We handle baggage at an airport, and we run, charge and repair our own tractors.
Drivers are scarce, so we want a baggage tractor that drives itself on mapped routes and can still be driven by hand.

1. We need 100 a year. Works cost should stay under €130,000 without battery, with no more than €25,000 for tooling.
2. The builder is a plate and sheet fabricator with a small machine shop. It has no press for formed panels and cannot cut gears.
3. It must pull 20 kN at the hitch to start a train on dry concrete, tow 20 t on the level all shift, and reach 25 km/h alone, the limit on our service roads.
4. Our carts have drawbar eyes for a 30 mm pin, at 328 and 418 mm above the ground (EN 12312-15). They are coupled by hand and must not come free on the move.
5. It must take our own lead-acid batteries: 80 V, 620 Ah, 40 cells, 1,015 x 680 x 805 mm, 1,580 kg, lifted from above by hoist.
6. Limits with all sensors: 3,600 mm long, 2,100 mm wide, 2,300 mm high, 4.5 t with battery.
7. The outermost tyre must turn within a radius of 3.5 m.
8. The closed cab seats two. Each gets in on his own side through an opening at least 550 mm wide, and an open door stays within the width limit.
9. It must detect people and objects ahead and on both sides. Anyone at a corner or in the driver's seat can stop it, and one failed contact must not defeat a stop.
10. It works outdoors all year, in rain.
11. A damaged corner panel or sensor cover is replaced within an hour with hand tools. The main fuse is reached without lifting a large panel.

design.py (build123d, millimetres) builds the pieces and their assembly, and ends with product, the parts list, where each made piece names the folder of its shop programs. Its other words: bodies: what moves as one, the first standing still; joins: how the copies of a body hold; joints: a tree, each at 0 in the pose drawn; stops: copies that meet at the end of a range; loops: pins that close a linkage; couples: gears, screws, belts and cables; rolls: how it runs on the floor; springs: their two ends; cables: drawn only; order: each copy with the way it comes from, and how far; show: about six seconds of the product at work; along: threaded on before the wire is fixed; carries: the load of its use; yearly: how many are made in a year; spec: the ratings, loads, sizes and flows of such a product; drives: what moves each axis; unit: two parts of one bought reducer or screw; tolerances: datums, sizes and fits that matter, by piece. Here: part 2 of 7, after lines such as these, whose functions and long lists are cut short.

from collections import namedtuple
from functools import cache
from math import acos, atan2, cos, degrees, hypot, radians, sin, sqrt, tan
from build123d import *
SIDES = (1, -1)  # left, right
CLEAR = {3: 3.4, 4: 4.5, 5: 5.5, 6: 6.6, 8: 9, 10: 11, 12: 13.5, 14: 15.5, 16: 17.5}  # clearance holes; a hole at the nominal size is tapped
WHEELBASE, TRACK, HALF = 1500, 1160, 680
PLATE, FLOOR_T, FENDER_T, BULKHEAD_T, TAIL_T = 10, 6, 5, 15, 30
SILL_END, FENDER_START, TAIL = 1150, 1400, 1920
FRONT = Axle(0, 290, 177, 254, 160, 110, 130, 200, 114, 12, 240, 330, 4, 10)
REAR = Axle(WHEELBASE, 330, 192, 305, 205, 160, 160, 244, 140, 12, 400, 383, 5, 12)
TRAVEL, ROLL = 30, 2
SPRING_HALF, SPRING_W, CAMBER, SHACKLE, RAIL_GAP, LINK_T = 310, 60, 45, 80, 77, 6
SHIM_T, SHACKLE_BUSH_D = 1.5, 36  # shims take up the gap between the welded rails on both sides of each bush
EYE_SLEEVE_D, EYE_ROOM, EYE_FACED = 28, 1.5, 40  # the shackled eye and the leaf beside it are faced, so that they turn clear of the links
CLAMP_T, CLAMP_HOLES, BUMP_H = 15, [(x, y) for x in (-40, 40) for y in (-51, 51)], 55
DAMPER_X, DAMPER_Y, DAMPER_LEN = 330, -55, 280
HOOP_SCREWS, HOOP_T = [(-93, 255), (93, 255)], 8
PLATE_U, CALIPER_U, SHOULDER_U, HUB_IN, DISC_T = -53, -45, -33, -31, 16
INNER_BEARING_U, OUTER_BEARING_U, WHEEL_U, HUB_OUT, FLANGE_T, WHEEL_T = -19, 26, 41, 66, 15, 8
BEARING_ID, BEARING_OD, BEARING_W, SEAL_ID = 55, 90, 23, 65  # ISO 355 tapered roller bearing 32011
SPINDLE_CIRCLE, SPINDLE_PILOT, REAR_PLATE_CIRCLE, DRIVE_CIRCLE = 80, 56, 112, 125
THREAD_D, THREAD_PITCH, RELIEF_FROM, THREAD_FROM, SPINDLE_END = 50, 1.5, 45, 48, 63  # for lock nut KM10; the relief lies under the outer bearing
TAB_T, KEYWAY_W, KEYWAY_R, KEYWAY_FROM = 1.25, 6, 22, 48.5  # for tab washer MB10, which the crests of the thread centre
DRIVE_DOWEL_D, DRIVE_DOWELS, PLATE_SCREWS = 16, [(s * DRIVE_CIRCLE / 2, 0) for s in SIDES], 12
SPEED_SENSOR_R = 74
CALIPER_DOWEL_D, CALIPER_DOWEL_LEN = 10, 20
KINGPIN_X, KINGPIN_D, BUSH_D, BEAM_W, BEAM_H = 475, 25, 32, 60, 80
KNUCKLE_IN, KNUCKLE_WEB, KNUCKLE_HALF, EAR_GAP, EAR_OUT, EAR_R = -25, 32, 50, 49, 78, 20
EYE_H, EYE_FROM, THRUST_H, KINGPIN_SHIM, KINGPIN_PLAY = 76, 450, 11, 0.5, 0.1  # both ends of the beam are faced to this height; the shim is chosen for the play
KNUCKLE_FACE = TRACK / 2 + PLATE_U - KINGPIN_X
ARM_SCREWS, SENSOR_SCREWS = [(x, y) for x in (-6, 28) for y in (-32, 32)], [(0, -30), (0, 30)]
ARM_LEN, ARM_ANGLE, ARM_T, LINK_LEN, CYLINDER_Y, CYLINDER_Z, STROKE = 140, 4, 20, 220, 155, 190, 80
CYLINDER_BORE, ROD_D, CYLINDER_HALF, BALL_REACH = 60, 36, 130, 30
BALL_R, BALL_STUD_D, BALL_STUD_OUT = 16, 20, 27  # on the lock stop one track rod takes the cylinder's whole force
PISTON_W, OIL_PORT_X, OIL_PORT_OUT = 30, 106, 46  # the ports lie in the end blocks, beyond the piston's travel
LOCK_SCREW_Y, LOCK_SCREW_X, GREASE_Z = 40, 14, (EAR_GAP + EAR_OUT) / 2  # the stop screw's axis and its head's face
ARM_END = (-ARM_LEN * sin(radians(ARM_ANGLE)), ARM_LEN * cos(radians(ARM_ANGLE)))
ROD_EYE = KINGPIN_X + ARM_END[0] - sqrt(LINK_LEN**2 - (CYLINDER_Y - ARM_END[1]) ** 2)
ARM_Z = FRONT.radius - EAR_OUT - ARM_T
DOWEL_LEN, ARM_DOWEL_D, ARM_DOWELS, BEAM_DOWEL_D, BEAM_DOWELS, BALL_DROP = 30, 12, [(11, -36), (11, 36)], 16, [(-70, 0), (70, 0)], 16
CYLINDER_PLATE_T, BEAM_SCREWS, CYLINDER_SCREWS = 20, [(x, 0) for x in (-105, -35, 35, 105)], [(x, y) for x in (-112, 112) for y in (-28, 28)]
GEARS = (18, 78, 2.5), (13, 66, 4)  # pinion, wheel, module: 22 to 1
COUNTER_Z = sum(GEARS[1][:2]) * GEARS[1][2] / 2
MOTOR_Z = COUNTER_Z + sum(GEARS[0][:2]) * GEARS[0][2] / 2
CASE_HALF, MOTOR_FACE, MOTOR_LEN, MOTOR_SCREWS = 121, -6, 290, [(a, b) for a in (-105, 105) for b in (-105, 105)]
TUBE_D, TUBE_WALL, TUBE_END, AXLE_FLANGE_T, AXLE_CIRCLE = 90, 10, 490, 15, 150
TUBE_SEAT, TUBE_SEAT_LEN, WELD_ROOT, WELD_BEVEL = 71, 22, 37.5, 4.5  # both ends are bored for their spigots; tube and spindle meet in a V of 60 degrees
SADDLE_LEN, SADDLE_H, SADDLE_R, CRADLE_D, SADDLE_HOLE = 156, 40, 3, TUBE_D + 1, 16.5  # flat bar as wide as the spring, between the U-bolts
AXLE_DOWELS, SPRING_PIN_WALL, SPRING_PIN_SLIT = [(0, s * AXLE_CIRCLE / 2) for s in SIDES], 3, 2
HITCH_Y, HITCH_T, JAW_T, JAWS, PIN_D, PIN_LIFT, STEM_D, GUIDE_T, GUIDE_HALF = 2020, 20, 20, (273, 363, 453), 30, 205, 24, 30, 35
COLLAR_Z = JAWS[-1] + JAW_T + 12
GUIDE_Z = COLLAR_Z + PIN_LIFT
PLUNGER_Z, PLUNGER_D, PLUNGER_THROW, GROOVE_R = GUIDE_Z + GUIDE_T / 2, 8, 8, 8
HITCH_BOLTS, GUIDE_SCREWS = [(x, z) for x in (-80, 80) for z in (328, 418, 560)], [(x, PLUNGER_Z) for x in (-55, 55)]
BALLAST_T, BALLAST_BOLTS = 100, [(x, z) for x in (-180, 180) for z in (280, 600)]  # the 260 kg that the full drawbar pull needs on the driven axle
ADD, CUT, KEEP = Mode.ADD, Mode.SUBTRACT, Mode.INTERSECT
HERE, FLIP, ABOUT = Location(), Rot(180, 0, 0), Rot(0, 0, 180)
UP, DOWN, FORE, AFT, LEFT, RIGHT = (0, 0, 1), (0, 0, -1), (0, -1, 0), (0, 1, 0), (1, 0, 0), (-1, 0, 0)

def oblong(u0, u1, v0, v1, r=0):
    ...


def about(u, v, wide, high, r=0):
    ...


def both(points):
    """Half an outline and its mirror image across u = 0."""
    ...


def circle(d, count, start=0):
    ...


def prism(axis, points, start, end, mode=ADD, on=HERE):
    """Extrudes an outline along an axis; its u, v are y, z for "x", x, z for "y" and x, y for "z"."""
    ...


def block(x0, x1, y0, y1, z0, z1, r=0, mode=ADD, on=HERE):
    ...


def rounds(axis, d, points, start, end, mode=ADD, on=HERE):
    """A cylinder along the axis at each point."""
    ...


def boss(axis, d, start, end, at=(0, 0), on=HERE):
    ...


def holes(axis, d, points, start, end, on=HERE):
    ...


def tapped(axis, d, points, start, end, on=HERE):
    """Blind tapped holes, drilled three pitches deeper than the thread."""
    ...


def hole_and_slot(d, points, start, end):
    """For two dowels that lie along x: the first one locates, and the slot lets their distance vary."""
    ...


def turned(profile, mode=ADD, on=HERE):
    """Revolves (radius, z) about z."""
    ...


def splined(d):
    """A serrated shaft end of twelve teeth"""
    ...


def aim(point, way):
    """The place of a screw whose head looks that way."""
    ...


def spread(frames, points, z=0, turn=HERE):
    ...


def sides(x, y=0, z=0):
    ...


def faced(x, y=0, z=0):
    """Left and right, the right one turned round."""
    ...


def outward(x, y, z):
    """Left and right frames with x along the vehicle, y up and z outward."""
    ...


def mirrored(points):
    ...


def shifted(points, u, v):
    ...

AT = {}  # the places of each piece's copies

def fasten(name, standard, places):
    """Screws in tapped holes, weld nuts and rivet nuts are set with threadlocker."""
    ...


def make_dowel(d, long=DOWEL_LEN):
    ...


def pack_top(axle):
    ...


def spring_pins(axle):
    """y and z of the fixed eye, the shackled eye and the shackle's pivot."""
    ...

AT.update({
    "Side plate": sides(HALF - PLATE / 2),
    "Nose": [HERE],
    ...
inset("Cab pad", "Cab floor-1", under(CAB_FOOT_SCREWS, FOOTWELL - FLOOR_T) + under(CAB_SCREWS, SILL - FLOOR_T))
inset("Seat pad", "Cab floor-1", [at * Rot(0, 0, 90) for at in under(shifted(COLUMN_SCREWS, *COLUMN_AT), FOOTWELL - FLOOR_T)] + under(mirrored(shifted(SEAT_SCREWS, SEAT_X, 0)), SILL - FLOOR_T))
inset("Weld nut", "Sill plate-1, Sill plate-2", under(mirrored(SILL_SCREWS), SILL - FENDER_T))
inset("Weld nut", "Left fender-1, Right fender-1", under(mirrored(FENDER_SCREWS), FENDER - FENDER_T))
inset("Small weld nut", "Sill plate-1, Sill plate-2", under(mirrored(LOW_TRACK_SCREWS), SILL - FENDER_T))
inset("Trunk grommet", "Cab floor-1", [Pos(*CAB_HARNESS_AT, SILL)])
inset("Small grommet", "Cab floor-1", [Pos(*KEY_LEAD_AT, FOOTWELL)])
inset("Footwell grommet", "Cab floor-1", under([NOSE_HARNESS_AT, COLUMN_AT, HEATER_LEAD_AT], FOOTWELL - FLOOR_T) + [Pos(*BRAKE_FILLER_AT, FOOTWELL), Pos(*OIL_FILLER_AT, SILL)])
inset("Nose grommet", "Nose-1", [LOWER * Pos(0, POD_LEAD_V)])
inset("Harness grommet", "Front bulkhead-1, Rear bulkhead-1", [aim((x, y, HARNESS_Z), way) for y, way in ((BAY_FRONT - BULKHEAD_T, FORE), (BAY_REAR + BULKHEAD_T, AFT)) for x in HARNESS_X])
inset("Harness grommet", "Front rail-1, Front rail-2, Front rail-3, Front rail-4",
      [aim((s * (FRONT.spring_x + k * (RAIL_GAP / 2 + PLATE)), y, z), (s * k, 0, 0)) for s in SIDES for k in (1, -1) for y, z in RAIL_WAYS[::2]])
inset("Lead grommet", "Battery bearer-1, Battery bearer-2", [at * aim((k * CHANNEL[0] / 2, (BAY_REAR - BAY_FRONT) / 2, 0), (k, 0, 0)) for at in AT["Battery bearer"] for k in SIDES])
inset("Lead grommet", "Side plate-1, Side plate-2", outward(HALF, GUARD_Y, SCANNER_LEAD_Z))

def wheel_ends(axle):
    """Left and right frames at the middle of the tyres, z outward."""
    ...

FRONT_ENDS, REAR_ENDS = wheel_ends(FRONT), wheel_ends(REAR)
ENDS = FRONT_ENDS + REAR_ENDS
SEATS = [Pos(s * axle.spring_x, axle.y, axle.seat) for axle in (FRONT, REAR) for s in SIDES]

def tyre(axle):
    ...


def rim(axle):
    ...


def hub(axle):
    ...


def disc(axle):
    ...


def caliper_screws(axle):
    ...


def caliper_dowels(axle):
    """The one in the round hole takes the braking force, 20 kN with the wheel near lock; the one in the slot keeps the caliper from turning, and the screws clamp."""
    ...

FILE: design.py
def caliper(axle):
    r = axle.disc / 2
    block(-50, 50, -r - 17, 32 - r, CALIPER_U, 8, 6)
    rounds("z", 2 * r + 34, [(0, 0)], CALIPER_U, 8, KEEP)
    holes("z", 2 * r + 5, [(0, 0)], HUB_IN - 0.2, HUB_IN + DISC_T + 0.2)  # between the pads
    boss("z", 44, -88, CALIPER_U, (0, 10 - r))  # piston and parking actuator
    holes("z", 10, caliper_screws(axle), CALIPER_U, HUB_IN - 0.2)
    hole_and_slot(CALIPER_DOWEL_D + 0.03, caliper_dowels(axle), CALIPER_U, PLATE_U + CALIPER_DOWEL_LEN + 0.5)


def caliper_plate(axle, ring, bore):
    r = axle.disc / 2
    boss("z", ring, 0, CALIPER_U - PLATE_U)
    prism("z", both([(48, 0), (54, 35 - r), (54, -10 - r, 14), (23, -10 - r, 14), (23, 35 - r, 12)]), 0, CALIPER_U - PLATE_U)
    holes("z", bore, [(0, 0)], 0, PLATE)
    holes("z", CLEAR[10], caliper_screws(axle), 0, PLATE)
    holes("z", CALIPER_DOWEL_D, caliper_dowels(axle), 0, PLATE)


# Seal land, bearing seats (h6), relief and thread, the same on all four spindles
SPINDLE_NOSE = [(SEAL_ID / 2, INNER_BEARING_U - 1), (SEAL_ID / 2 - 1, INNER_BEARING_U), (BEARING_ID / 2 - 0.01, INNER_BEARING_U, 1.4), (BEARING_ID / 2 - 0.01, RELIEF_FROM - 1),
                (BEARING_ID / 2 - 1, RELIEF_FROM), (THREAD_D / 2 - 1.2, RELIEF_FROM), (THREAD_D / 2 - 1.2, THREAD_FROM), (THREAD_D / 2, THREAD_FROM), (THREAD_D / 2, SPINDLE_END - 1.5), (THREAD_D / 2 - 1.5, SPINDLE_END)]
FRONT_SPINDLE = [(SPINDLE_PILOT / 2 - 1, -65), (SPINDLE_PILOT / 2 - 0.02, -64), (SPINDLE_PILOT / 2 - 0.02, CALIPER_U), (49, CALIPER_U), (49, SHOULDER_U), (SEAL_ID / 2, SHOULDER_U), *SPINDLE_NOSE]
TUBE_U, TUBE_BORE = TUBE_END - TRACK / 2, TUBE_D / 2 - TUBE_WALL
SPIGOT_R = TUBE_SEAT / 2 - 0.02
REAR_SPINDLE = [(SPIGOT_R - 1, TUBE_U - 20), (SPIGOT_R, TUBE_U - 19), (SPIGOT_R, TUBE_U), (WELD_ROOT, TUBE_U), (TUBE_D / 2, TUBE_U + WELD_BEVEL), (TUBE_D / 2, PLATE_U - 12), (64, PLATE_U - 12), (64, PLATE_U),
                (TUBE_D / 2, PLATE_U), (TUBE_D / 2, CALIPER_U), (SEAL_ID / 2, CALIPER_U, 3), *SPINDLE_NOSE]
SPINDLE_BORE = 40


def keyway():
    prism("x", about(0, SPINDLE_END, KEYWAY_W, 2 * (SPINDLE_END - KEYWAY_FROM) + KEYWAY_W, KEYWAY_W / 2), KEYWAY_R, BEARING_ID, CUT)


def leaf_spring(axle):
    top = pack_top(axle) - axle.seat
    slope = (CAMBER - 26 + axle.leaf) / (SPRING_HALF - 75)
    for k in range(axle.leaves):
        reach, z = SPRING_HALF - 45 * k, top - k * axle.leaf
        tip = z + (reach - 75) * slope
        prism("x", both([(75, z), (reach, tip), (reach, tip - axle.leaf), (75, z - axle.leaf)]), -SPRING_W / 2, SPRING_W / 2)
    eyes = [(y, top + CAMBER) for y in (-SPRING_HALF, SPRING_HALF)]
    rounds("x", 54, eyes, -SPRING_W / 2, SPRING_W / 2)
    for s in SIDES:
        prism("x", about(*eyes[1], 2 * EYE_FACED, 2 * EYE_FACED), s * (SPRING_W / 2 - EYE_ROOM), s * SPRING_W, CUT)
    for eye, half in zip(eyes, (RAIL_GAP / 2 - SHIM_T, SPRING_W / 2)):
        boss("x", EYE_SLEEVE_D, -half, half, eye)  # the bolt clamps this sleeve of the rubber bush
    holes("x", 16.2, eyes, -RAIL_GAP, RAIL_GAP)
    boss("z", 16, -7, top + 10)  # centre bolt


@cache
def make_front_tyre():
    with BuildPart() as part:
        tyre(FRONT)
    return part.part


@cache
def make_rear_tyre():
    with BuildPart() as part:
        tyre(REAR)
    return part.part


@cache
def make_front_rim():
    with BuildPart() as part:
        rim(FRONT)
    return part.part


@cache
def make_rear_rim():
    with BuildPart() as part:
        rim(REAR)
    return part.part


@cache
def make_front_hub():
    with BuildPart() as part:
        hub(FRONT)
    return part.part


@cache
def make_rear_hub():
    with BuildPart() as part:
        hub(REAR)
        tapped("z", 12, circle(DRIVE_CIRCLE, 6, 30), HUB_OUT, HUB_OUT - 22)
        holes("z", DRIVE_DOWEL_D, DRIVE_DOWELS, HUB_OUT - 25, HUB_OUT)
    return part.part


@cache
def make_front_disc():
    with BuildPart() as part:
        disc(FRONT)
    return part.part


@cache
def make_rear_disc():
    with BuildPart() as part:
        disc(REAR)
    return part.part


@cache
def make_front_caliper():
    with BuildPart() as part:
        caliper(FRONT)
    return part.part


@cache
def make_rear_caliper():
    with BuildPart() as part:
        caliper(REAR)
    return part.part


@cache
def make_caliper_dowel():
    with BuildPart() as part:  # ISO 8735: a puller draws it by its thread when the caliper comes off
        add(make_dowel(CALIPER_DOWEL_D, CALIPER_DOWEL_LEN))
        holes("z", 6, [(0, 0)], -10, 0)
    return part.part


@cache
def make_front_caliper_plate():
    with BuildPart() as part:
        caliper_plate(FRONT, 104, SPINDLE_PILOT + 0.4)
        holes("z", CLEAR[10], circle(SPINDLE_CIRCLE, 6), 0, PLATE)
    return part.part


@cache
def make_rear_caliper_plate():
    with BuildPart() as part:
        caliper_plate(REAR, 136, TUBE_D + 0.4)
        prism("z", oblong(-16, 16, 55, SPEED_SENSOR_R + 16, 10), 0, CALIPER_U - PLATE_U)
        holes("z", CLEAR[8], circle(REAR_PLATE_CIRCLE, PLATE_SCREWS, 15), 0, PLATE)
        holes("z", 12, [(0, SPEED_SENSOR_R)], 0, PLATE)
    return part.part


@cache
def make_front_spindle():
    with BuildPart() as part:
        turned([(0, FRONT_SPINDLE[0][1]), *FRONT_SPINDLE, (0, SPINDLE_END)])
        holes("z", 10, circle(SPINDLE_CIRCLE, 6), CALIPER_U, SHOULDER_U)
        keyway()
    return part.part


@cache
def make_rear_spindle():
    with BuildPart() as part:
        turned([(SPINDLE_BORE / 2, REAR_SPINDLE[0][1]), *REAR_SPINDLE, (SPINDLE_BORE / 2, SPINDLE_END)])
        holes("z", 8, circle(REAR_PLATE_CIRCLE, PLATE_SCREWS, 15), PLATE_U - 12, PLATE_U)
        keyway()
    return part.part


@cache
def make_bearing_cone():
    with BuildPart() as part:  # inner ring with its rollers
        turned([(BEARING_ID / 2, 0, 1.5), (38.5, 0), (42.45, 5), (42.45, 6), (38.45, BEARING_W - 1), (33, BEARING_W - 1), (33, BEARING_W - 2), (BEARING_ID / 2, BEARING_W - 2)])
    return part.part


@cache
def make_bearing_cup():
    with BuildPart() as part:
        turned([(42.5, 6), (BEARING_OD / 2, 6), (BEARING_OD / 2, BEARING_W), (38.5, BEARING_W), (38.5, BEARING_W - 1)])
    return part.part


@cache
def make_hub_seal():
    with BuildPart() as part:
        turned([(SEAL_ID / 2, 0), (BEARING_OD / 2, 0), (BEARING_OD / 2, 10), (42, 10), (42, 3), (35, 3), (35, 8), (SEAL_ID / 2, 8)])
    return part.part


@cache
def make_hub_nut():
    with BuildPart() as part:
        turned([(THREAD_D / 2, 0), (30.5, 0), (35, 2.5), (35, 11), (THREAD_D / 2, 11)])
        for a in range(0, 360, 90):
            block(32.5, 36, -3, 3, 0, 11, mode=CUT, on=Rot(0, 0, a))
    return part.part


@cache
def make_tab_washer():
    with BuildPart() as part:  # its inner tab lies in the spindle's keyway; one outer tab is bent into a slot of the nut
        turned(oblong(THREAD_D / 2 + 0.1, 30.5, 0, TAB_T))
        block(KEYWAY_R + 0.5, 34, -2.8, 2.8, 0, TAB_T)
        block(34 - TAB_T, 34, -2.8, 2.8, 0, 7)
        for k in range(1, 13):
            block(30, 37, -2.8, 2.8, 0, TAB_T, on=Rot(0, 0, 360 * k / 13))
    return part.part


@cache
def make_wheel_nut():
    with BuildPart() as part:
        turned([(0, 0), (15, 0), (15, 2.1), (10.5, 4.5), (0, 4.5)])
        prism("z", circle(21 / cos(radians(30)), 6), 0, 14)
        holes("z", 14, [(0, 0)], 0, 14)
    return part.part


@cache
def make_hub_cap():
    with BuildPart() as part:
        turned([(43, -8), (BEARING_OD / 2 + 0.06, -8), (BEARING_OD / 2 + 0.06, 0), (48, 0), (48, 2), (45, 2), (43, 14, 8), (0, 14), (0, 12), (41, 12, 6)])
    return part.part


@cache
def make_wheel_stud():
    with BuildPart() as part:  # its shank is knurled under the head
        turned([(0, -5), (9, -5), (10, -4), (10, 0), (7.12, 0), (7.12, FLANGE_T - 2), (7, FLANGE_T - 2), (7, 39), (6, 40), (0, 40)])
    return part.part


@cache
def make_speed_sensor():
    with BuildPart() as part:
        boss("z", 12, -40, 12.5)
    return part.part


@cache
def make_thin_nut():
    with BuildPart() as part:
        prism("z", circle(19.6, 6), -4, 0)
        holes("z", 12, [(0, 0)], -4, 0)
    return part.part


@cache
def make_front_spring():
    with BuildPart() as part:
        leaf_spring(FRONT)
    return part.part


@cache
def make_rear_spring():
    with BuildPart() as part:
        leaf_spring(REAR)
    return part.part


@cache
def make_spring_clamp():
    with BuildPart() as part:
        prism("z", about(0, 0, 116, 138, 12), 0, CLAMP_T)
        holes("z", CLEAR[12], CLAMP_HOLES, 0, CLAMP_T)
        holes("z", 17, [(0, 0)], 0, CLAMP_T)
    return part.part


@cache
def make_shackle_link(bore=SHACKLE_BUSH_D):
    with BuildPart() as part:
        prism("x", oblong(-28, 28, -28, SHACKLE + 28, 28), -LINK_T / 2, LINK_T / 2)
        holes("x", 16.5, [(0, 0)], -LINK_T, LINK_T)
        holes("x", bore, [(0, SHACKLE)], -LINK_T, LINK_T)
    return part.part


@cache
def make_shackle_sleeve():
    with BuildPart() as part:  # the bolt clamps its inner steel tube, the links are pressed on its outer one, and the rubber between them twists
        boss("x", SHACKLE_BUSH_D + 0.06, -SPRING_W / 2 - LINK_T, SPRING_W / 2 + LINK_T)
        boss("x", 25, SHIM_T - RAIL_GAP / 2, RAIL_GAP / 2 - SHIM_T)
        holes("x", 16.2, [(0, 0)], -RAIL_GAP, RAIL_GAP)
    return part.part


@cache
def make_spring_shim():
    with BuildPart() as part:
        boss("x", 24, -SHIM_T / 2, SHIM_T / 2)
        holes("x", 17, [(0, 0)], -SHIM_T, SHIM_T)
    return part.part


@cache
def make_bump_stop():
    with BuildPart() as part:
        turned([(0, -BUMP_H), (18, -BUMP_H, 4), (25, -8), (25, 0), (5, 0), (5, 12), (0, 12)])
    return part.part


@cache
def make_rebound_hoop():
    inside, top = HOOP_SCREWS[1][0] - 17, HOOP_SCREWS[1][1] + 20
    low = -TUBE_D / 2 - TRAVEL
    with BuildPart() as part:  # catches the rear axle when the tractor is lifted
        prism("x", both([(inside, low, 30), (inside, top), (inside + 34, top, 10), (inside + 34, low - 28, 64)]), -HOOP_T / 2, HOOP_T / 2)
        holes("x", CLEAR[10], HOOP_SCREWS, -HOOP_T, HOOP_T)
    return part.part


@cache
def make_damper_tube():
    with BuildPart() as part:
        turned([(0, 14), (16, 14), (23, 24), (23, 200, 4), (8.05, 200), (8.05, 185), (18, 185), (18, 60), (0, 60)])
        boss("y", 36, -24.8, 24.8)
        holes("y", 16.1, [(0, 0)], -25, 25)
    return part.part


@cache
def make_damper_rod():
    with BuildPart() as part:
        boss("z", 35.9, 170 - TRAVEL, 185 - TRAVEL)
        boss("z", 16, 185 - TRAVEL, DAMPER_LEN - 12)
        boss("y", 36, -24.8, 24.8, (0, DAMPER_LEN))
        holes("y", 16.1, [(0, DAMPER_LEN)], -25, 25)
    return part.part


def shoulder_screw(d, shoulder, head, head_high, thread, thread_long):
    turned([(0, head_high), (head / 2, head_high), (head / 2, 0), (d / 2 - 0.02, 0), (d / 2 - 0.02, -shoulder), (thread / 2, -shoulder), (thread / 2, -shoulder - thread_long), (0, -shoulder - thread_long)])
    prism("z", circle(0.575 * d, 6), 0.45 * head_high, head_high, CUT)


@cache
def make_damper_pin():
    with BuildPart() as part:
        shoulder_screw(16, 50, 24, 11, 12, 18)
    return part.part


BEARING_PLACES = [end * at for end in ENDS for at in (Pos(0, 0, INNER_BEARING_U), Pos(0, 0, OUTER_BEARING_U + BEARING_W) * FLIP)]
PINS = [(s * axle.spring_x, s, spring_pins(axle)) for axle in (FRONT, REAR) for s in SIDES]
RAIL_OUT, SHACKLE_OUT = RAIL_GAP / 2 + PLATE, SPRING_W / 2 + LINK_T
HOOP_X = REAR.spring_x + RAIL_OUT + HOOP_T / 2
AT.update({
    "Front tyre": FRONT_ENDS, "Rear tyre": REAR_ENDS, "Front rim": FRONT_ENDS, "Rear rim": REAR_ENDS, "Front hub": FRONT_ENDS, "Rear hub": REAR_ENDS,
    "Front caliper": FRONT_ENDS, "Rear caliper": REAR_ENDS, "Front spindle": FRONT_ENDS, "Rear spindle": REAR_ENDS,
    "Front disc": spread(FRONT_ENDS, [(0, 0)], HUB_IN),
    "Rear disc": spread(REAR_ENDS, [(0, 0)], HUB_IN),
    "Front caliper plate": spread(FRONT_ENDS, [(0, 0)], PLATE_U),
    "Rear caliper plate": spread(REAR_ENDS, [(0, 0)], PLATE_U),
    "Bearing cone": BEARING_PLACES, "Bearing cup": BEARING_PLACES,
    "Hub seal": spread(ENDS, [(0, 0)], HUB_IN),
    "Tab washer": spread(ENDS, [(0, 0)], OUTER_BEARING_U + BEARING_W),
    "Hub nut": spread(ENDS, [(0, 0)], OUTER_BEARING_U + BEARING_W + TAB_T),
    "Hub cap": spread(FRONT_ENDS, [(0, 0)], HUB_OUT),
    **dict.fromkeys(("Speed sensor", "Speed sensor nut"), spread(REAR_ENDS, [(0, SPEED_SENSOR_R)], PLATE_U)),
    "Front spring": SEATS[:2], "Rear spring": SEATS[2:],
    "Spring clamp": [at for axle in (FRONT, REAR) for at in sides(axle.spring_x, axle.y, pack_top(axle))],
    "Shackle link": [Pos(x + k * (SPRING_W + LINK_T) / 2, *pins[1]) for x, s, pins in PINS for k in (s, -s)],
    "Shackle sleeve": [Pos(x, *pins[2]) for x, s, pins in PINS],
    "Spring shim": [Pos(x + k * (RAIL_GAP - SHIM_T) / 2, *pin) for x, s, pins in PINS for pin in pins[::2] for k in SIDES],
    "Bump stop": AT["Bump plate"],
    "Rebound hoop": sides(HOOP_X, REAR.y, REAR.radius),
    "Damper tube": sides(DAMPER_X, DAMPER_Y, FRONT.radius), "Damper rod": sides(DAMPER_X, DAMPER_Y, FRONT.radius),
    "Damper pin": [aim((s * DAMPER_X, DAMPER_Y - 25, FRONT.radius + z), FORE) for z in (0, DAMPER_LEN) for s in SIDES],
})
STUDS = [(end, circle(axle.circle, 6)) for axle in (FRONT, REAR) for end in wheel_ends(axle)]
AT["Wheel stud"] = [at for end, points in STUDS for at in spread([end], points, WHEEL_U - FLANGE_T)]
AT["Wheel nut"] = [at for end, points in STUDS for at in spread([end], points, WHEEL_U + WHEEL_T)]
AT["Caliper dowel"] = [at for axle in (FRONT, REAR) for at in spread(wheel_ends(axle), caliper_dowels(axle), PLATE_U, FLIP)]
fasten("Front disc screw", "ISO4762 M8x30 10.9", spread(FRONT_ENDS, circle(FRONT.disc_circle, FRONT.disc_screws, 30), HUB_IN, FLIP))
fasten("Rear disc screw", "ISO4762 M8x30 10.9", spread(REAR_ENDS, circle(REAR.disc_circle, REAR.disc_screws, 30), HUB_IN, FLIP))
fasten("Caliper screw", "ISO4762 M10x20 10.9", [at for axle in (FRONT, REAR) for at in spread(wheel_ends(axle), caliper_screws(axle), PLATE_U, FLIP)])
fasten("Spindle screw", "ISO4762 M10x30 12.9", spread(FRONT_ENDS, circle(SPINDLE_CIRCLE, 6), SHOULDER_U - 30, FLIP))
fasten("Caliper plate screw", "ISO4017 M8x20 10.9", spread(REAR_ENDS, circle(REAR_PLATE_CIRCLE, PLATE_SCREWS, 15), CALIPER_U))
fasten("Spring bolt", "ISO4017 M16x120", [aim((x + s * RAIL_OUT, *pins[k]), (s, 0, 0)) for x, s, pins in PINS for k in (0, 2)])
fasten("Spring nut", "ISO7040 M16", [aim((x - s * RAIL_OUT, *pins[k]), (-s, 0, 0)) for x, s, pins in PINS for k in (0, 2)])
fasten("Shackle bolt", "ISO4017 M16x100", [aim((x - s * SHACKLE_OUT, *pins[1]), (-s, 0, 0)) for x, s, pins in PINS])
fasten("Shackle nut", "ISO7040 M16", [aim((x + s * SHACKLE_OUT, *pins[1]), (s, 0, 0)) for x, s, pins in PINS])
fasten("Clamp bolt", "ISO4017 M12x80", spread(AT["Spring clamp"][:2], CLAMP_HOLES, CLAMP_T))
fasten("U-bolt nut", "ISO7040 M12", spread(AT["Spring clamp"][2:], CLAMP_HOLES, CLAMP_T))  # full height, class 10, tightened to 90 N m
fasten("Hoop screw", "ISO4017 M10x20", [aim((s * (HOOP_X + HOOP_T / 2), REAR.y + y, REAR.radius + z), (s, 0, 0)) for s in SIDES for y, z in HOOP_SCREWS])


# ---------------------------------------------------------------- Steered axle

KINGPINS = faced(KINGPIN_X, 0, FRONT.radius)
KINGPIN = [(KINGPIN_D / 2 - 1, 1 - EAR_OUT), (KINGPIN_D / 2 - 0.02, 2 - EAR_OUT), (KINGPIN_D / 2 - 0.02, EAR_OUT - 6), (KINGPIN_D / 2 - 1, EAR_OUT - 5)]
CROSS_PIN_D, MAGNET_STEM = 10, (8, 6)
THRUST_WASHER = (42, 25.5, EAR_GAP - EYE_H / 2 - KINGPIN_SHIM - KINGPIN_PLAY)
CYLINDER_TOP = FRONT.radius - BEAM_H / 2 - CYLINDER_PLATE_T
CYLINDER_AT, BALL_Z = Pos(0, CYLINDER_Y, CYLINDER_Z), ARM_Z - BALL_DROP
LINK_ANGLE = degrees(atan2(ARM_END[1] - CYLINDER_Y, KINGPIN_X + ARM_END[0] - ROD_EYE))
LINK_PINS = mirrored([(KINGPIN_X + ARM_END[0], ARM_END[1])])


def wheel_angle(travel):
    """Degrees by which a front wheel turns when its end of the rod is drawn in so far."""
    x, y = KINGPIN_X - ROD_EYE + travel, CYLINDER_Y
    return degrees(atan2(x, y) - acos((ARM_LEN**2 + x**2 + y**2 - LINK_LEN**2) / (2 * ARM_LEN * hypot(x, y)))) - ARM_ANGLE


# 39 degrees at the inner wheel and 33 at the outer turn it within 3070 between kerbs; arm and link then still stand 33 degrees from in line
LOCK = wheel_angle(STROKE), -wheel_angle(-STROKE)


def at_lock(x, y):
    """Where a point of the left knuckle lies on the beam at full inner lock."""
    return tuple((Pos(KINGPIN_X, 0) * Rot(0, 0, LOCK[0]) * Pos(x, y)).position)[:2]


@cache
def make_front_beam(milled=True):
    half, pad, top = BEAM_W / 2, FRONT.spring_x, BEAM_H / 2
    quarter = [(pad - 85, half, 20), (pad - 58, 69, 12), (pad + 58, 69, 12), (pad + 62, half), (KINGPIN_X + half, half, half)]
    with BuildPart() as part:
        prism("z", both(quarter + [(x, -y, *r) for x, y, *r in reversed(quarter)]), -top, top)
        lug = [at_lock(LOCK_SCREW_X, LOCK_SCREW_Y - 14), at_lock(LOCK_SCREW_X, LOCK_SCREW_Y + 11), (KINGPIN_X - 70, half), (KINGPIN_X - 70, 0)]  # the stop screw lands on it
        for s in SIDES:
            prism("z", [(s * x, y) for x, y in lug][::s], -top, top)
            if milled:
                for k in SIDES:
                    block(s * EYE_FROM, s * TRACK / 2, -BEAM_W, BEAM_W, k * EYE_H / 2, k * top, mode=CUT)
        holes("z", KINGPIN_D, mirrored([(KINGPIN_X, 0)]), -top, top)
        holes("z", 16.5, mirrored([(pad, 0)]), top - 10, top)
        tapped("z", 12, mirrored(shifted(CLAMP_HOLES, pad, 0)), top, top - 29)
        tapped("z", 12, BEAM_SCREWS, -top, 24 - top)
        holes("z", BEAM_DOWEL_D, BEAM_DOWELS, -top, 25 - top)
        tapped("y", 12, mirrored([(DAMPER_X, 0)]), -half, 22 - half)
        holes("y", CROSS_PIN_D, mirrored([(KINGPIN_X, 0)]), -half, half)
    return part.part


@cache
def make_knuckle():
    bolts = circle(SPINDLE_CIRCLE, 6, 30)
    with BuildPart() as part:
        prism("z", [(KNUCKLE_IN, -KNUCKLE_HALF, EAR_R), (KNUCKLE_FACE, -KNUCKLE_HALF), (KNUCKLE_FACE, KNUCKLE_HALF), (KNUCKLE_IN, KNUCKLE_HALF, EAR_R)], -EAR_OUT, EAR_OUT)
        block(KNUCKLE_IN, KNUCKLE_WEB, -KNUCKLE_HALF, KNUCKLE_HALF, -EAR_GAP, EAR_GAP, mode=CUT)
        holes("z", BUSH_D, [(0, 0)], -EAR_OUT, EAR_OUT)
        holes("x", SPINDLE_PILOT, [(0, 0)], KNUCKLE_WEB, KNUCKLE_FACE)
        holes("x", CLEAR[10], bolts, KNUCKLE_WEB, KNUCKLE_FACE)
        holes("x", 17, bolts, KNUCKLE_WEB, KNUCKLE_WEB + 10)
        tapped("z", 10, ARM_SCREWS, -EAR_OUT, 18 - EAR_OUT)
        holes("z", ARM_DOWEL_D, ARM_DOWELS, -EAR_OUT, 19 - EAR_OUT)
        tapped("z", 5, SENSOR_SCREWS, EAR_OUT, EAR_OUT - 12)
        holes("x", 10, mirrored([(LOCK_SCREW_Y, 0)]), KNUCKLE_WEB, KNUCKLE_FACE)  # for the stop screw, on either side of the vehicle
        holes("x", 6, [(0, s * GREASE_Z) for s in SIDES], KNUCKLE_IN, 0)
    return part.part


@cache
def make_kingpin():
    top = KINGPIN[-1][1]
    with BuildPart() as part:  # the cross pin keeps it, and the angle sensor's magnet on it, from turning in the beam
        turned([(0, KINGPIN[0][1]), *KINGPIN, (0, top)])
        holes("y", CROSS_PIN_D, [(0, 0)], -KINGPIN_D, KINGPIN_D)
        holes("z", MAGNET_STEM[0], [(0, 0)], top - MAGNET_STEM[1] - 4, top)
    return part.part


@cache
def make_cross_pin():
    r = CROSS_PIN_D / 2 + 0.02
    with BuildPart() as part:  # as it sits in its hole
        turned([(3, -BEAM_W), (r - 0.5, -BEAM_W), (r, 2 - BEAM_W), (r, -2), (r - 0.5, 0), (3, 0)])
        block(0, r + 1, -0.5, 0.5, -BEAM_W, 0, mode=CUT)
    return part.part


@cache
def make_grease_nipple():
    with BuildPart() as part:
        turned([(0, -5.5), (3, -5.5), (3, 3), (2, 5), (3.25, 7.5, 1), (2, 10), (0, 10)])
        prism("z", circle(8, 6), 0, 3)
    return part.part


@cache
def make_kingpin_bush():
    with BuildPart() as part:  # its bore closes by 0.04 when it is pressed in, which leaves 0.06 of play on the kingpin
        turned(oblong(KINGPIN_D / 2 + 0.03, BUSH_D / 2 + 0.02, -12.5, 12.5))
        holes("x", 4, [(0, 0)], -BUSH_D, 0)
    return part.part


@cache
def make_thrust_bearing():
    with BuildPart() as part:
        turned(oblong(KINGPIN_D / 2, 21, 0, THRUST_H))
    return part.part


@cache
def make_thrust_washer():
    with BuildPart() as part:
        turned(oblong(THRUST_WASHER[1] / 2, THRUST_WASHER[0] / 2, 0, THRUST_WASHER[2]))
    return part.part


@cache
def make_kingpin_shim():
    with BuildPart() as part:
        turned(oblong(KINGPIN_D / 2 + 0.05, 17.5, 0, KINGPIN_SHIM))
    return part.part


@cache
def make_angle_sensor():
    with BuildPart() as part:
        block(-19, 19, -39, 39, 0, 6, 12)
        boss("z", 38, 0, 18)
        holes("z", CLEAR[5], SENSOR_SCREWS, 0, 6)
    return part.part


@cache
def make_steering_arm():
    x, y = ARM_END
    with BuildPart() as part:
        prism("z", [(KNUCKLE_IN, -KNUCKLE_HALF, 15), (48, -KNUCKLE_HALF, 15), (48, KNUCKLE_HALF, 15), (x + 24, 80, 40), (x + 22, y + 23, 21), (x - 22, y + 23, 21), (KNUCKLE_IN - 18, 70, 60)], -ARM_T / 2, ARM_T / 2)
        holes("z", CLEAR[10], ARM_SCREWS, -ARM_T, ARM_T)
        holes("z", ARM_DOWEL_D, ARM_DOWELS, -ARM_T, ARM_T)
        holes("z", BALL_STUD_D, [ARM_END], -ARM_T, ARM_T)
    return part.part


@cache
def make_sensor_magnet():
    with BuildPart() as part:  # on the kingpin's end, 1 below the sensor
        boss("z", 20, 0, 4)
        boss("z", MAGNET_STEM[0] - 0.04, -MAGNET_STEM[1], 0)
    return part.part


@cache
def make_steering_link():
    fall = CYLINDER_Z - BALL_Z
    along, outer = aim((0, 0, 0), (LINK_LEN, 0, -fall)), Pos(LINK_LEN, 0, -fall)
    head, seat, mouth = BALL_R + 6, BALL_R + 0.03, BALL_STUD_D / 2 + 1
    with BuildPart() as part:  # from the inner ball's centre; its sleeve has a left and a right thread and sets the toe
        boss("z", 20, 0, LINK_LEN, on=along)
        prism("z", circle(28, 6), 50, LINK_LEN - 50, on=along)
        turned([(0, -7), (head, -7), (head, BALL_R + 5, 6), (0, BALL_R + 13)], on=along)
        Sphere(seat, mode=CUT)
        turned([(0, -15), (head, -15, 6), (head, 12, 3), (0, 12)], on=outer)
        turned([(0, -8.03), (seat, -8.03), (seat, 8.03), (mouth, 8.03), (mouth, 12), (0, 12)], CUT, outer)
    return part.part


@cache
def make_rod_ball():
    with BuildPart() as part:  # its centre lies on the rod's axis, so that the link can't roll the rod
        Sphere(BALL_R)
        boss("z", BALL_STUD_D, -BALL_REACH - 22, 0)
        prism("z", circle(31, 6), -BALL_REACH, 10 - BALL_REACH)
    return part.part


@cache
def make_link_pin():
    r, top = BALL_STUD_D / 2, BALL_DROP + ARM_T
    with BuildPart() as part:  # ball stud; the linkage is flat, so the ball is drawn as a drum
        turned([(0, -8), (BALL_R, -8), (BALL_R, 8), (r, 8), (r, 13), (BALL_R, 13), (BALL_R, BALL_DROP), (r - 0.02, BALL_DROP), (r - 0.02, top - 3), (r, top - 3), (r, top + BALL_STUD_OUT), (0, top + BALL_STUD_OUT)])
    return part.part


@cache
def make_cylinder_plate():
    with BuildPart() as part:
        block(-CYLINDER_HALF - 5, CYLINDER_HALF + 5, -BEAM_W / 2, CYLINDER_Y + 50, 0, CYLINDER_PLATE_T, 15)
        holes("z", CLEAR[12], BEAM_SCREWS + shifted(CYLINDER_SCREWS, 0, CYLINDER_Y), 0, CYLINDER_PLATE_T)
        holes("z", BEAM_DOWEL_D, BEAM_DOWELS, 0, CYLINDER_PLATE_T)
        block(-70, 70, 55, 105, 0, CYLINDER_PLATE_T, 20, CUT)
    return part.part


@cache
def make_steering_cylinder():
    top, end, ports = CYLINDER_TOP - CYLINDER_Z, STROKE + PISTON_W / 2 + 1, mirrored([(OIL_PORT_X, 0)])
    with BuildPart() as part:
        boss("x", CYLINDER_BORE + 10, -CYLINDER_HALF, CYLINDER_HALF)
        for s in SIDES:
            block(s * end, s * CYLINDER_HALF, -42, 42, -36, top)
        rounds("y", 18, ports, -OIL_PORT_OUT, 0)
        holes("x", CYLINDER_BORE, [(0, 0)], -end, end)
        holes("x", ROD_D + 8, [(0, 0)], -OIL_PORT_X - 4, OIL_PORT_X + 4)  # the oil reaches each chamber along the rod
        holes("y", 6, ports, -OIL_PORT_OUT, 0)
        holes("x", ROD_D + 0.06, [(0, 0)], -CYLINDER_HALF, CYLINDER_HALF)
        holes("z", 12, CYLINDER_SCREWS, top - 22, top)
    return part.part


@cache
def make_steering_rod():
    end = ROD_EYE - BALL_REACH
    with BuildPart() as part:
        boss("x", ROD_D, -end, end)
        boss("x", CYLINDER_BORE - 0.06, -PISTON_W / 2, PISTON_W / 2)
        for s in SIDES:
            holes("x", BALL_STUD_D, [(0, 0)], s * (end - 26), s * end)
    return part.part


AT.update({
    "Front beam": [Pos(0, 0, FRONT.radius)],
    "Knuckle": KINGPINS, "Kingpin": KINGPINS,
    "Kingpin bush": [at * Pos(0, 0, k * GREASE_Z) for at in KINGPINS for k in (1, -1)],
    "Grease nipple": [at * aim((KNUCKLE_IN, 0, k * GREASE_Z), RIGHT) for at in KINGPINS for k in (1, -1)],
    "Cross pin": [aim((s * KINGPIN_X, -BEAM_W / 2, FRONT.radius), FORE) for s in SIDES],
    "Thrust bearing": spread(KINGPINS, [(0, 0)], -EAR_GAP),
    "Kingpin shim": spread(KINGPINS, [(0, 0)], EYE_H / 2),
    "Thrust washer": spread(KINGPINS, [(0, 0)], EYE_H / 2 + KINGPIN_SHIM),
    "Angle sensor": spread(KINGPINS, [(0, 0)], EAR_OUT),
    "Steering arm": [Pos(s * KINGPIN_X, 0, ARM_Z + ARM_T / 2) * Rot(0, 90 - 90 * s, 0) for s in SIDES],
    "Steering link": [Pos(s * ROD_EYE, CYLINDER_Y, CYLINDER_Z) * Rot(0, 0, 90 - s * (90 - LINK_ANGLE)) for s in SIDES],
    "Rod ball": outward(ROD_EYE, CYLINDER_Y, CYLINDER_Z),
    "Link pin": spread([HERE], LINK_PINS, BALL_Z),
    "Sensor magnet": spread(KINGPINS, [(0, 0)], KINGPIN[-1][1]),
    "Arm dowel": spread(KINGPINS, ARM_DOWELS, -EAR_OUT - DOWEL_LEN / 2, FLIP),
    "Beam dowel": spread([HERE], BEAM_DOWELS, CYLINDER_TOP + CYLINDER_PLATE_T - DOWEL_LEN / 2, FLIP),
    "Cylinder plate": [Pos(0, 0, CYLINDER_TOP)],
    "Steering cylinder": [CYLINDER_AT], "Steering rod": [CYLINDER_AT],
})

fasten("Link nut", f"ISO7040 M{BALL_STUD_D}", spread([HERE], LINK_PINS, ARM_Z + ARM_T))
fasten("Arm screw", "ISO4017 M10x35", spread(KINGPINS, ARM_SCREWS, -EAR_OUT - ARM_T, FLIP))
fasten("Angle sensor screw", "ISO4762 M5x16", spread(KINGPINS, SENSOR_SCREWS, EAR_OUT + 6))
fasten("Lock stop screw", "ISO4017 M10x30 10.9", [aim((s * (KINGPIN_X + LOCK_SCREW_X + 6.4), LOCK_SCREW_Y, FRONT.radius), (-s, 0, 0)) for s in SIDES])
fasten("Lock stop nut", "ISO4032 M10", [aim((s * (KINGPIN_X + KNUCKLE_WEB), LOCK_SCREW_Y, FRONT.radius), (-s, 0, 0)) for s in SIDES])
fasten("Beam screw", "ISO4017 M12x40 10.9", spread([HERE], BEAM_SCREWS, CYLINDER_TOP, FLIP))
fasten("Cylinder screw", "ISO4017 M12x40 10.9", spread([Pos(0, CYLINDER_Y, 0)], CYLINDER_SCREWS, CYLINDER_TOP + CYLINDER_PLATE_T))


# ---------------------------------------------------------------- Drive axle; its flanges are sealed with liquid gasket

AXLE_AT = Pos(0, REAR.y, REAR.radius)
AXLE_ENDS = [AXLE_AT * Pos(s * CASE_HALF, 0, 0) * Rot(0, 90 * s, 0) * Rot(0, 0, 90) for s in SIDES]  # clocked so that every screw goes in straight past the saddle
MOTOR_AT = AXLE_AT * Pos(MOTOR_FACE, 0, MOTOR_Z) * Rot(0, -90, 0)  # z runs from the flange to the motor's far end
TUBE_LEN = TUBE_END - CASE_HALF - AXLE_FLANGE_T
AXLE_FLANGE = ([(46.5, -5), (47.47, -4), (47.47, 0), (89, 0), (89, AXLE_FLANGE_T), (SPIGOT_R, AXLE_FLANGE_T), (SPIGOT_R, AXLE_FLANGE_T + 14), (SPIGOT_R - 1, AXLE_FLANGE_T + 15)],
               [(25, -5), (25, AXLE_FLANGE_T + 15)])
U_BOLT_R, U_BOLT_LEG, U_BOLT_THREAD = CLAMP_HOLES[-1][1], 150, 40
NARROW_W, WIDE_W = 17.25, 21.25  # tapered roller bearings 30206 and 32206
SADDLE_TOP, CRADLE_Z = REAR.seat - REAR.radius, (TUBE_D - CRADLE_D) / 2  # the saddle's cradle bears on the tube's crown


def gear_d(stage, which):
    return GEARS[stage][which] * GEARS[stage][2] - 0.2  # drawn at the pitch circle, without teeth


@cache
def make_gear_case():
    with BuildPart() as part:
        prism("x", both([(150, -150, 150), (150, 100, 200), (128, MOTOR_Z - 60, 200), (128, MOTOR_Z + 128, 30)]), MOTOR_FACE, CASE_HALF)
        boss("x", 190, -CASE_HALF, 0)
        for d, z in ((276, 0), (208, COUNTER_Z), (76, MOTOR_Z)):
            holes("x", d, [(0, z)], 18, 92)
        holes("x", 160, [(0, 0)], -92, 18)
        holes("x", 95, [(0, 0)], -CASE_HALF, CASE_HALF)
        holes("x", 62, [(0, COUNTER_Z)], 18 - NARROW_W, 92 + WIDE_W)
        holes("x", 62, [(0, MOTOR_Z)], MOTOR_FACE, 92 + NARROW_W)
        for s in SIDES:
            holes("x", 12, circle(AXLE_CIRCLE, 6), s * (CASE_HALF - 22), s * CASE_HALF)
            holes("x", DRIVE_DOWEL_D, AXLE_DOWELS, s * (CASE_HALF - 18), s * CASE_HALF)
        holes("x", 12, shifted(MOTOR_SCREWS, 0, MOTOR_Z), MOTOR_FACE, MOTOR_FACE + 22)
        boss("z", 16, MOTOR_Z + 120, MOTOR_Z + 136, (55, 60))  # breather
        prism("y", shifted(circle(28, 6), 55, 0), 140, 158)  # filler and level plug
        prism("z", shifted(circle(28, 6), 55, 0), -158, -140)  # magnetic drain plug
    return part.part


@cache
def make_input_pinion():
    with BuildPart() as part:
        boss("x", 29.96, 2, 107)
        boss("x", gear_d(0, 0), 18.1, 45)
        boss("x", 36, 45, 91.9)
        prism("x", splined(22.1), 2, 40, CUT)
    return part.part


@cache
def make_countershaft():
    with BuildPart() as part:
        boss("x", 29.96, 2, 112)
        boss("x", 38, 18.1, 91.9)
        boss("x", gear_d(0, 1), 20, 45)
        boss("x", gear_d(1, 0), 45, 91)
    return part.part


@cache
def make_differential():
    with BuildPart() as part:
        turned([(23, -115), (29.98, -115), (29.98, -91.9), (36, -91.9), (58, -45), (58, 48), (gear_d(1, 1) / 2, 48), (gear_d(1, 1) / 2, 90), (36, 90), (36, 91.9), (29.98, 91.9),
                (29.98, 115), (23, 115), (23, 40), (48, 40), (48, -40), (23, -40)], on=Rot(0, 90, 0))
        boss("z", 18, -52, 52)  # cross pin with the two planet bevels
        for turn in (HERE, FLIP):
            turned([(0, 26), (17, 26), (28, 40), (0, 40)], on=turn)
    return part.part


@cache
def make_side_gear():
    with BuildPart() as part:
        turned([(0, 18), (25.5, 18), (39, 29), (39, 39.9), (22.95, 39.9), (22.95, 75), (0, 75)])
        prism("z", splined(38.1), 18, 75, CUT)
    return part.part


def gearbox_bearing(bore, outside, wide):
    """A tapered roller bearing with its cup, as one ring"""
    boss("x", outside, 0, wide)
    holes("x", bore, [(0, 0)], 0, wide)


@cache
def make_shaft_bearing():
    with BuildPart() as part:  # 30206
        gearbox_bearing(30, 62, NARROW_W)
    return part.part


@cache
def make_pinion_bearing():
    with BuildPart() as part:  # 32206: 38 kN at peak torque, against a static rating of 57
        gearbox_bearing(30, 62, WIDE_W)
    return part.part


@cache
def make_differential_bearing():
    with BuildPart() as part:  # 32012: 47 kN at peak torque, against a static rating of 122
        gearbox_bearing(60, 95, 23)
    return part.part


@cache
def make_motor_housing():
    with BuildPart() as part:
        boss("z", 226, 0, MOTOR_LEN)
        for a in range(0, 180, 15):
            block(-121, 121, -2.5, 2.5, 30, MOTOR_LEN - 25, on=Rot(0, 0, a))  # cooling ribs
        block(-125, 125, -125, 125, 0, 15, 20)
        block(-45, 45, -160, -100, 80, 220, 8)  # terminal box
        boss("z", 61.9, -6, 0)
        turned([(0, -7), (16, -7), (16, 6), (36, 6), (36, 23), (106, 23), (106, MOTOR_LEN - 23), (36, MOTOR_LEN - 23), (36, MOTOR_LEN - 6), (16, MOTOR_LEN - 6), (16, MOTOR_LEN), (0, MOTOR_LEN)], CUT)
        holes("z", CLEAR[12], MOTOR_SCREWS, 0, 15)
    return part.part


@cache
def make_motor_stator():
    with BuildPart() as part:  # laminations with the end windings
        turned([(68, 65), (74, 65), (74, 32, 8), (98, 32, 8), (98, 65), (106, 65), (106, 225), (98, 225), (98, 258, 8), (74, 258, 8), (74, 225), (68, 225)])
    return part.part


@cache
def make_motor_rotor():
    with BuildPart() as part:
        turned([(0, -7), (14, -7), (14, 7), (17.48, 7), (17.48, 23.1), (22, 23.1), (22, 55), (67.4, 55), (67.4, 235), (22, 235), (22, MOTOR_LEN - 23.1), (17.48, MOTOR_LEN - 23.1),
                (17.48, MOTOR_LEN - 7), (6, MOTOR_LEN - 7), (6, MOTOR_LEN + 12), (0, MOTOR_LEN + 12)])
        prism("z", splined(22), -44, -7)
    return part.part


@cache
def make_motor_bearing():
    with BuildPart() as part:  # 6207
        turned(oblong(17.5, 36, 0, 17))
    return part.part


@cache
def make_motor_encoder():
    with BuildPart() as part:
        turned([(6.5, 0), (32, 0), (32, 20, 3), (0, 20), (0, 14), (6.5, 14)])
    return part.part


@cache
def make_half_shaft():
    inner = 20 - TRACK / 2
    with BuildPart() as part:
        turned([(0, inner + 58), (19, inner + 58), (19, HUB_OUT), (78, HUB_OUT), (78, HUB_OUT + 12, 2), (0, HUB_OUT + 12)])
        prism("z", splined(38), inner, inner + 58)
        holes("z", CLEAR[12], circle(DRIVE_CIRCLE, 6, 30), HUB_OUT, HUB_OUT + 12)
        hole_and_slot(DRIVE_DOWEL_D, DRIVE_DOWELS, HUB_OUT, HUB_OUT + 12)  # the slot is radial, so both dowels carry the torque
    return part.part


@cache
def make_axle_flange():
    with BuildPart() as part:
        turned(AXLE_FLANGE[0] + AXLE_FLANGE[1][::-1])
        holes("z", CLEAR[12], circle(AXLE_CIRCLE, 6), 0, AXLE_FLANGE_T)
        holes("z", DRIVE_DOWEL_D, AXLE_DOWELS, 0, AXLE_FLANGE_T)
    return part.part


@cache
def make_axle_dowel():
    r, bore = DRIVE_DOWEL_D / 2 + 0.01, DRIVE_DOWEL_D / 2 - SPRING_PIN_WALL
    with BuildPart() as part:  # ISO 8752, as fitted: the flange's spigot locates, and the pins give to the holes' offset and carry the torque, 23 kN each of 85
        turned([(bore, -DOWEL_LEN), (r - 0.7, -DOWEL_LEN), (r, 2 - DOWEL_LEN), (r, -2), (r - 0.7, 0), (bore, 0)])
        block(0, DRIVE_DOWEL_D, -SPRING_PIN_SLIT / 2, SPRING_PIN_SLIT / 2, -DOWEL_LEN, 0, mode=CUT)
    return part.part


@cache
def make_axle_tube():
    with BuildPart() as part:
        turned([(TUBE_BORE, 0), (TUBE_D / 2, 0), (TUBE_D / 2, TUBE_LEN - WELD_BEVEL), (WELD_ROOT, TUBE_LEN), (TUBE_BORE, TUBE_LEN)])
        for start in (0, TUBE_LEN - TUBE_SEAT_LEN):
            holes("z", TUBE_SEAT, [(0, 0)], start, start + TUBE_SEAT_LEN)
    return part.part


@cache
def make_spring_saddle():
    half = SADDLE_LEN / 2
    with BuildPart() as part:  # its seat reaches past the U-bolts' legs, so that the drive's torque can't rock the spring on it; welded all round the cradle
        prism("x", both([(half, SADDLE_TOP - SADDLE_H), (half, SADDLE_TOP, SADDLE_R)]), -SPRING_W / 2, SPRING_W / 2)
        holes("x", CRADLE_D, [(0, CRADLE_Z)], -SPRING_W, SPRING_W)
        holes("z", SADDLE_HOLE, [(0, 0)], 0, SADDLE_TOP)  # for the head of the spring's centre bolt
    return part.part


@cache
def make_u_bolt():
    with BuildPart() as part:
        with BuildLine(Plane.YZ) as path:
            Line((-U_BOLT_R, U_BOLT_LEG), (-U_BOLT_R, 0))
            ThreePointArc((-U_BOLT_R, 0), (0, -U_BOLT_R), (U_BOLT_R, 0))
            Line((U_BOLT_R, 0), (U_BOLT_R, U_BOLT_LEG))
        with BuildSketch(Plane.XY.offset(U_BOLT_LEG)):
            with Locations((0, -U_BOLT_R)):
                Circle(6)
        sweep(path=path.line)
    return part.part


AT.update({
    "Gear case": [AXLE_AT], "Differential": [AXLE_AT],
    "Input pinion": [AXLE_AT * Pos(0, 0, MOTOR_Z)],
    "Countershaft": [AXLE_AT * Pos(0, 0, COUNTER_Z)],
    "Side gear": [AXLE_AT * Rot(0, 90 * s, 0) for s in SIDES],
    "Shaft bearing": [AXLE_AT * Pos(x, 0, z) for x, z in ((18 - NARROW_W, COUNTER_Z), (18 - NARROW_W, MOTOR_Z), (92, MOTOR_Z))],
    "Pinion bearing": [AXLE_AT * Pos(92, 0, COUNTER_Z)],
    "Differential bearing": [AXLE_AT * Pos(x, 0, 0) for x in (92, -115)],
    "Motor housing": [MOTOR_AT], "Motor stator": [MOTOR_AT], "Motor rotor": [MOTOR_AT],
    "Motor bearing": [MOTOR_AT * Pos(0, 0, z) for z in (6, MOTOR_LEN - 23)],
    "Motor encoder": [MOTOR_AT * Pos(0, 0, MOTOR_LEN)],
    "Half shaft": REAR_ENDS,
    "Drive dowel": spread(REAR_ENDS, DRIVE_DOWELS, HUB_OUT + 12),
    "Axle flange": AXLE_ENDS,
    "Axle dowel": spread(AXLE_ENDS, AXLE_DOWELS, AXLE_FLANGE_T),
    "Axle tube": spread(AXLE_ENDS, [(0, 0)], AXLE_FLANGE_T),
    "Spring saddle": sides(REAR.spring_x, REAR.y, REAR.radius),
    "U-bolt": [AXLE_AT * Pos(s * REAR.spring_x + x, 0, 0) for s in SIDES for x, y in CLAMP_HOLES if y > 0],
})
fasten("Axle screw", "ISO4017 M12x35 10.9", spread(AXLE_ENDS, circle(AXLE_CIRCLE, 6), AXLE_FLANGE_T))
fasten("Motor screw", "ISO4762 M12x35", spread([MOTOR_AT], MOTOR_SCREWS, 15))
fasten("Half shaft screw", "ISO4017 M12x30 10.9", spread(REAR_ENDS, circle(DRIVE_CIRCLE, 6, 30), HUB_OUT + 12))


# ---------------------------------------------------------------- Hitch

HITCH_FACE = TAIL + HITCH_T
HITCH_PIN = [(PIN_D / 2 - 5, JAWS[0] - 21), (PIN_D / 2, JAWS[0] - 13), (PIN_D / 2, COLLAR_Z - 12), (22, COLLAR_Z - 12), (22, COLLAR_Z), (STEM_D / 2, COLLAR_Z), (STEM_D / 2, GUIDE_Z + GUIDE_T + 28)]
PIN_GROOVES = [(z - PLUNGER_D / 2 - 0.25, z + PLUNGER_D / 2 + 0.25) for z in (PLUNGER_Z, PLUNGER_Z - PIN_LIFT)]  # locked down, and parked for coupling
HANDLE_D, HANDLE_R, HANDLE_THREAD = 16, 24, 22
HANDLE_LOOP = [(0, 0), (0, 70), (-75, 70), (-75, 150), (75, 150), (75, 70), (22, 70)]


@cache
def make_hitch_plate():
    with BuildPart() as part:
        prism("y", both([(110, JAWS[0] - 18, 15), (110, 600, 30), (75, GUIDE_Z + GUIDE_T + 10, 15)]), 0, HITCH_T)
        holes("y", CLEAR[16], HITCH_BOLTS, 0, HITCH_T)
        holes("y", 10, GUIDE_SCREWS, 0, HITCH_T)
    return part.part


@cache
def make_hitch_jaw():
    with BuildPart() as part:
        prism("z", both([(75, HITCH_FACE - HITCH_Y), (45, 50, 45)]), 0, JAW_T)
        holes("z", PIN_D + 1, [(0, 0)], 0, JAW_T)
    return part.part


@cache
def make_hitch_guide():
    back = HITCH_FACE - HITCH_Y
    with BuildPart() as part:
        prism("z", both([(70, back), (70, back + 25, 3), (GUIDE_HALF, back + 25, 5), (GUIDE_HALF, GUIDE_HALF, 20)]), 0, GUIDE_T)
        holes("z", STEM_D + 1, [(0, 0)], 0, GUIDE_T)
        holes("y", CLEAR[10], shifted(GUIDE_SCREWS, 0, -GUIDE_Z), back, back + 25)
        holes("x", 16, [(0, GUIDE_T / 2)], 0, GUIDE_HALF)  # M16 x 1.5 for the plunger
    return part.part


@cache
def make_hitch_pin():
    with BuildPart() as part:
        turned([(0, HITCH_PIN[0][1]), *HITCH_PIN, (0, HITCH_PIN[-1][1])])
        for groove in PIN_GROOVES:
            turned(oblong(GROOVE_R, STEM_D, *groove), CUT)
        tapped("z", HANDLE_D, [(0, 0)], HITCH_PIN[-1][1], HITCH_PIN[-1][1] - HANDLE_THREAD - 2)
    return part.part


@cache
def make_hitch_handle():
    with BuildPart() as part:  # a loop for a gloved hand; the pin weighs 30 N; it is screwed into the pin with high-strength thread lock
        with BuildLine(Plane.XZ) as path:
            FilletPolyline(*HANDLE_LOOP, radius=HANDLE_R)
        with BuildSketch():
            Circle(HANDLE_D / 2)
        sweep(path=path.line)
    return part.part


@cache
def make_plunger_body():
    with BuildPart() as part:
        boss("z", 16, -20, 22)
        prism("z", circle(22, 6), 0, 8)
        holes("z", PLUNGER_D + 0.05, [(0, 0)], -20, 22)
        holes("z", 12, [(0, 0)], -10, PLUNGER_THROW - 6)
    return part.part


@cache
def make_plunger_pin():
    with BuildPart() as part:  # its spring snaps it into either groove of the hitch pin
        boss("z", PLUNGER_D, GROOVE_R + 0.3 - GUIDE_HALF, 22)
        boss("z", 11.9, -10, -6)
        turned([(0, 22), (9, 22), (9, 32), (15.5, 36, 2), (15.5, 44, 4), (0, 44)])
    return part.part


@cache
def make_ballast():
    with BuildPart() as part:  # its upper half leaves room to draw the shackles' bolts
        prism("y", both([(440, 170, 20), (440, 400, 20), (240, 400, 20), (240, 675, 20)]), -BALLAST_T, 0)
        tapped("y", 16, BALLAST_BOLTS, 0, -34)
    return part.part


AT.update({
    "Hitch plate": [Pos(0, TAIL, 0)],
    "Hitch jaw": [Pos(0, HITCH_Y, z) for z in JAWS],
    "Hitch guide": [Pos(0, HITCH_Y, GUIDE_Z)],
    "Hitch pin": [Pos(0, HITCH_Y, 0)],
    "Hitch handle": [Pos(0, HITCH_Y, HITCH_PIN[-1][1] - HANDLE_THREAD + 2)],
    **dict.fromkeys(("Plunger body", "Plunger pin"), [aim((GUIDE_HALF, HITCH_Y, PLUNGER_Z), LEFT)]),
    "Ballast": [Pos(0, TAIL - TAIL_T, 0)],
})
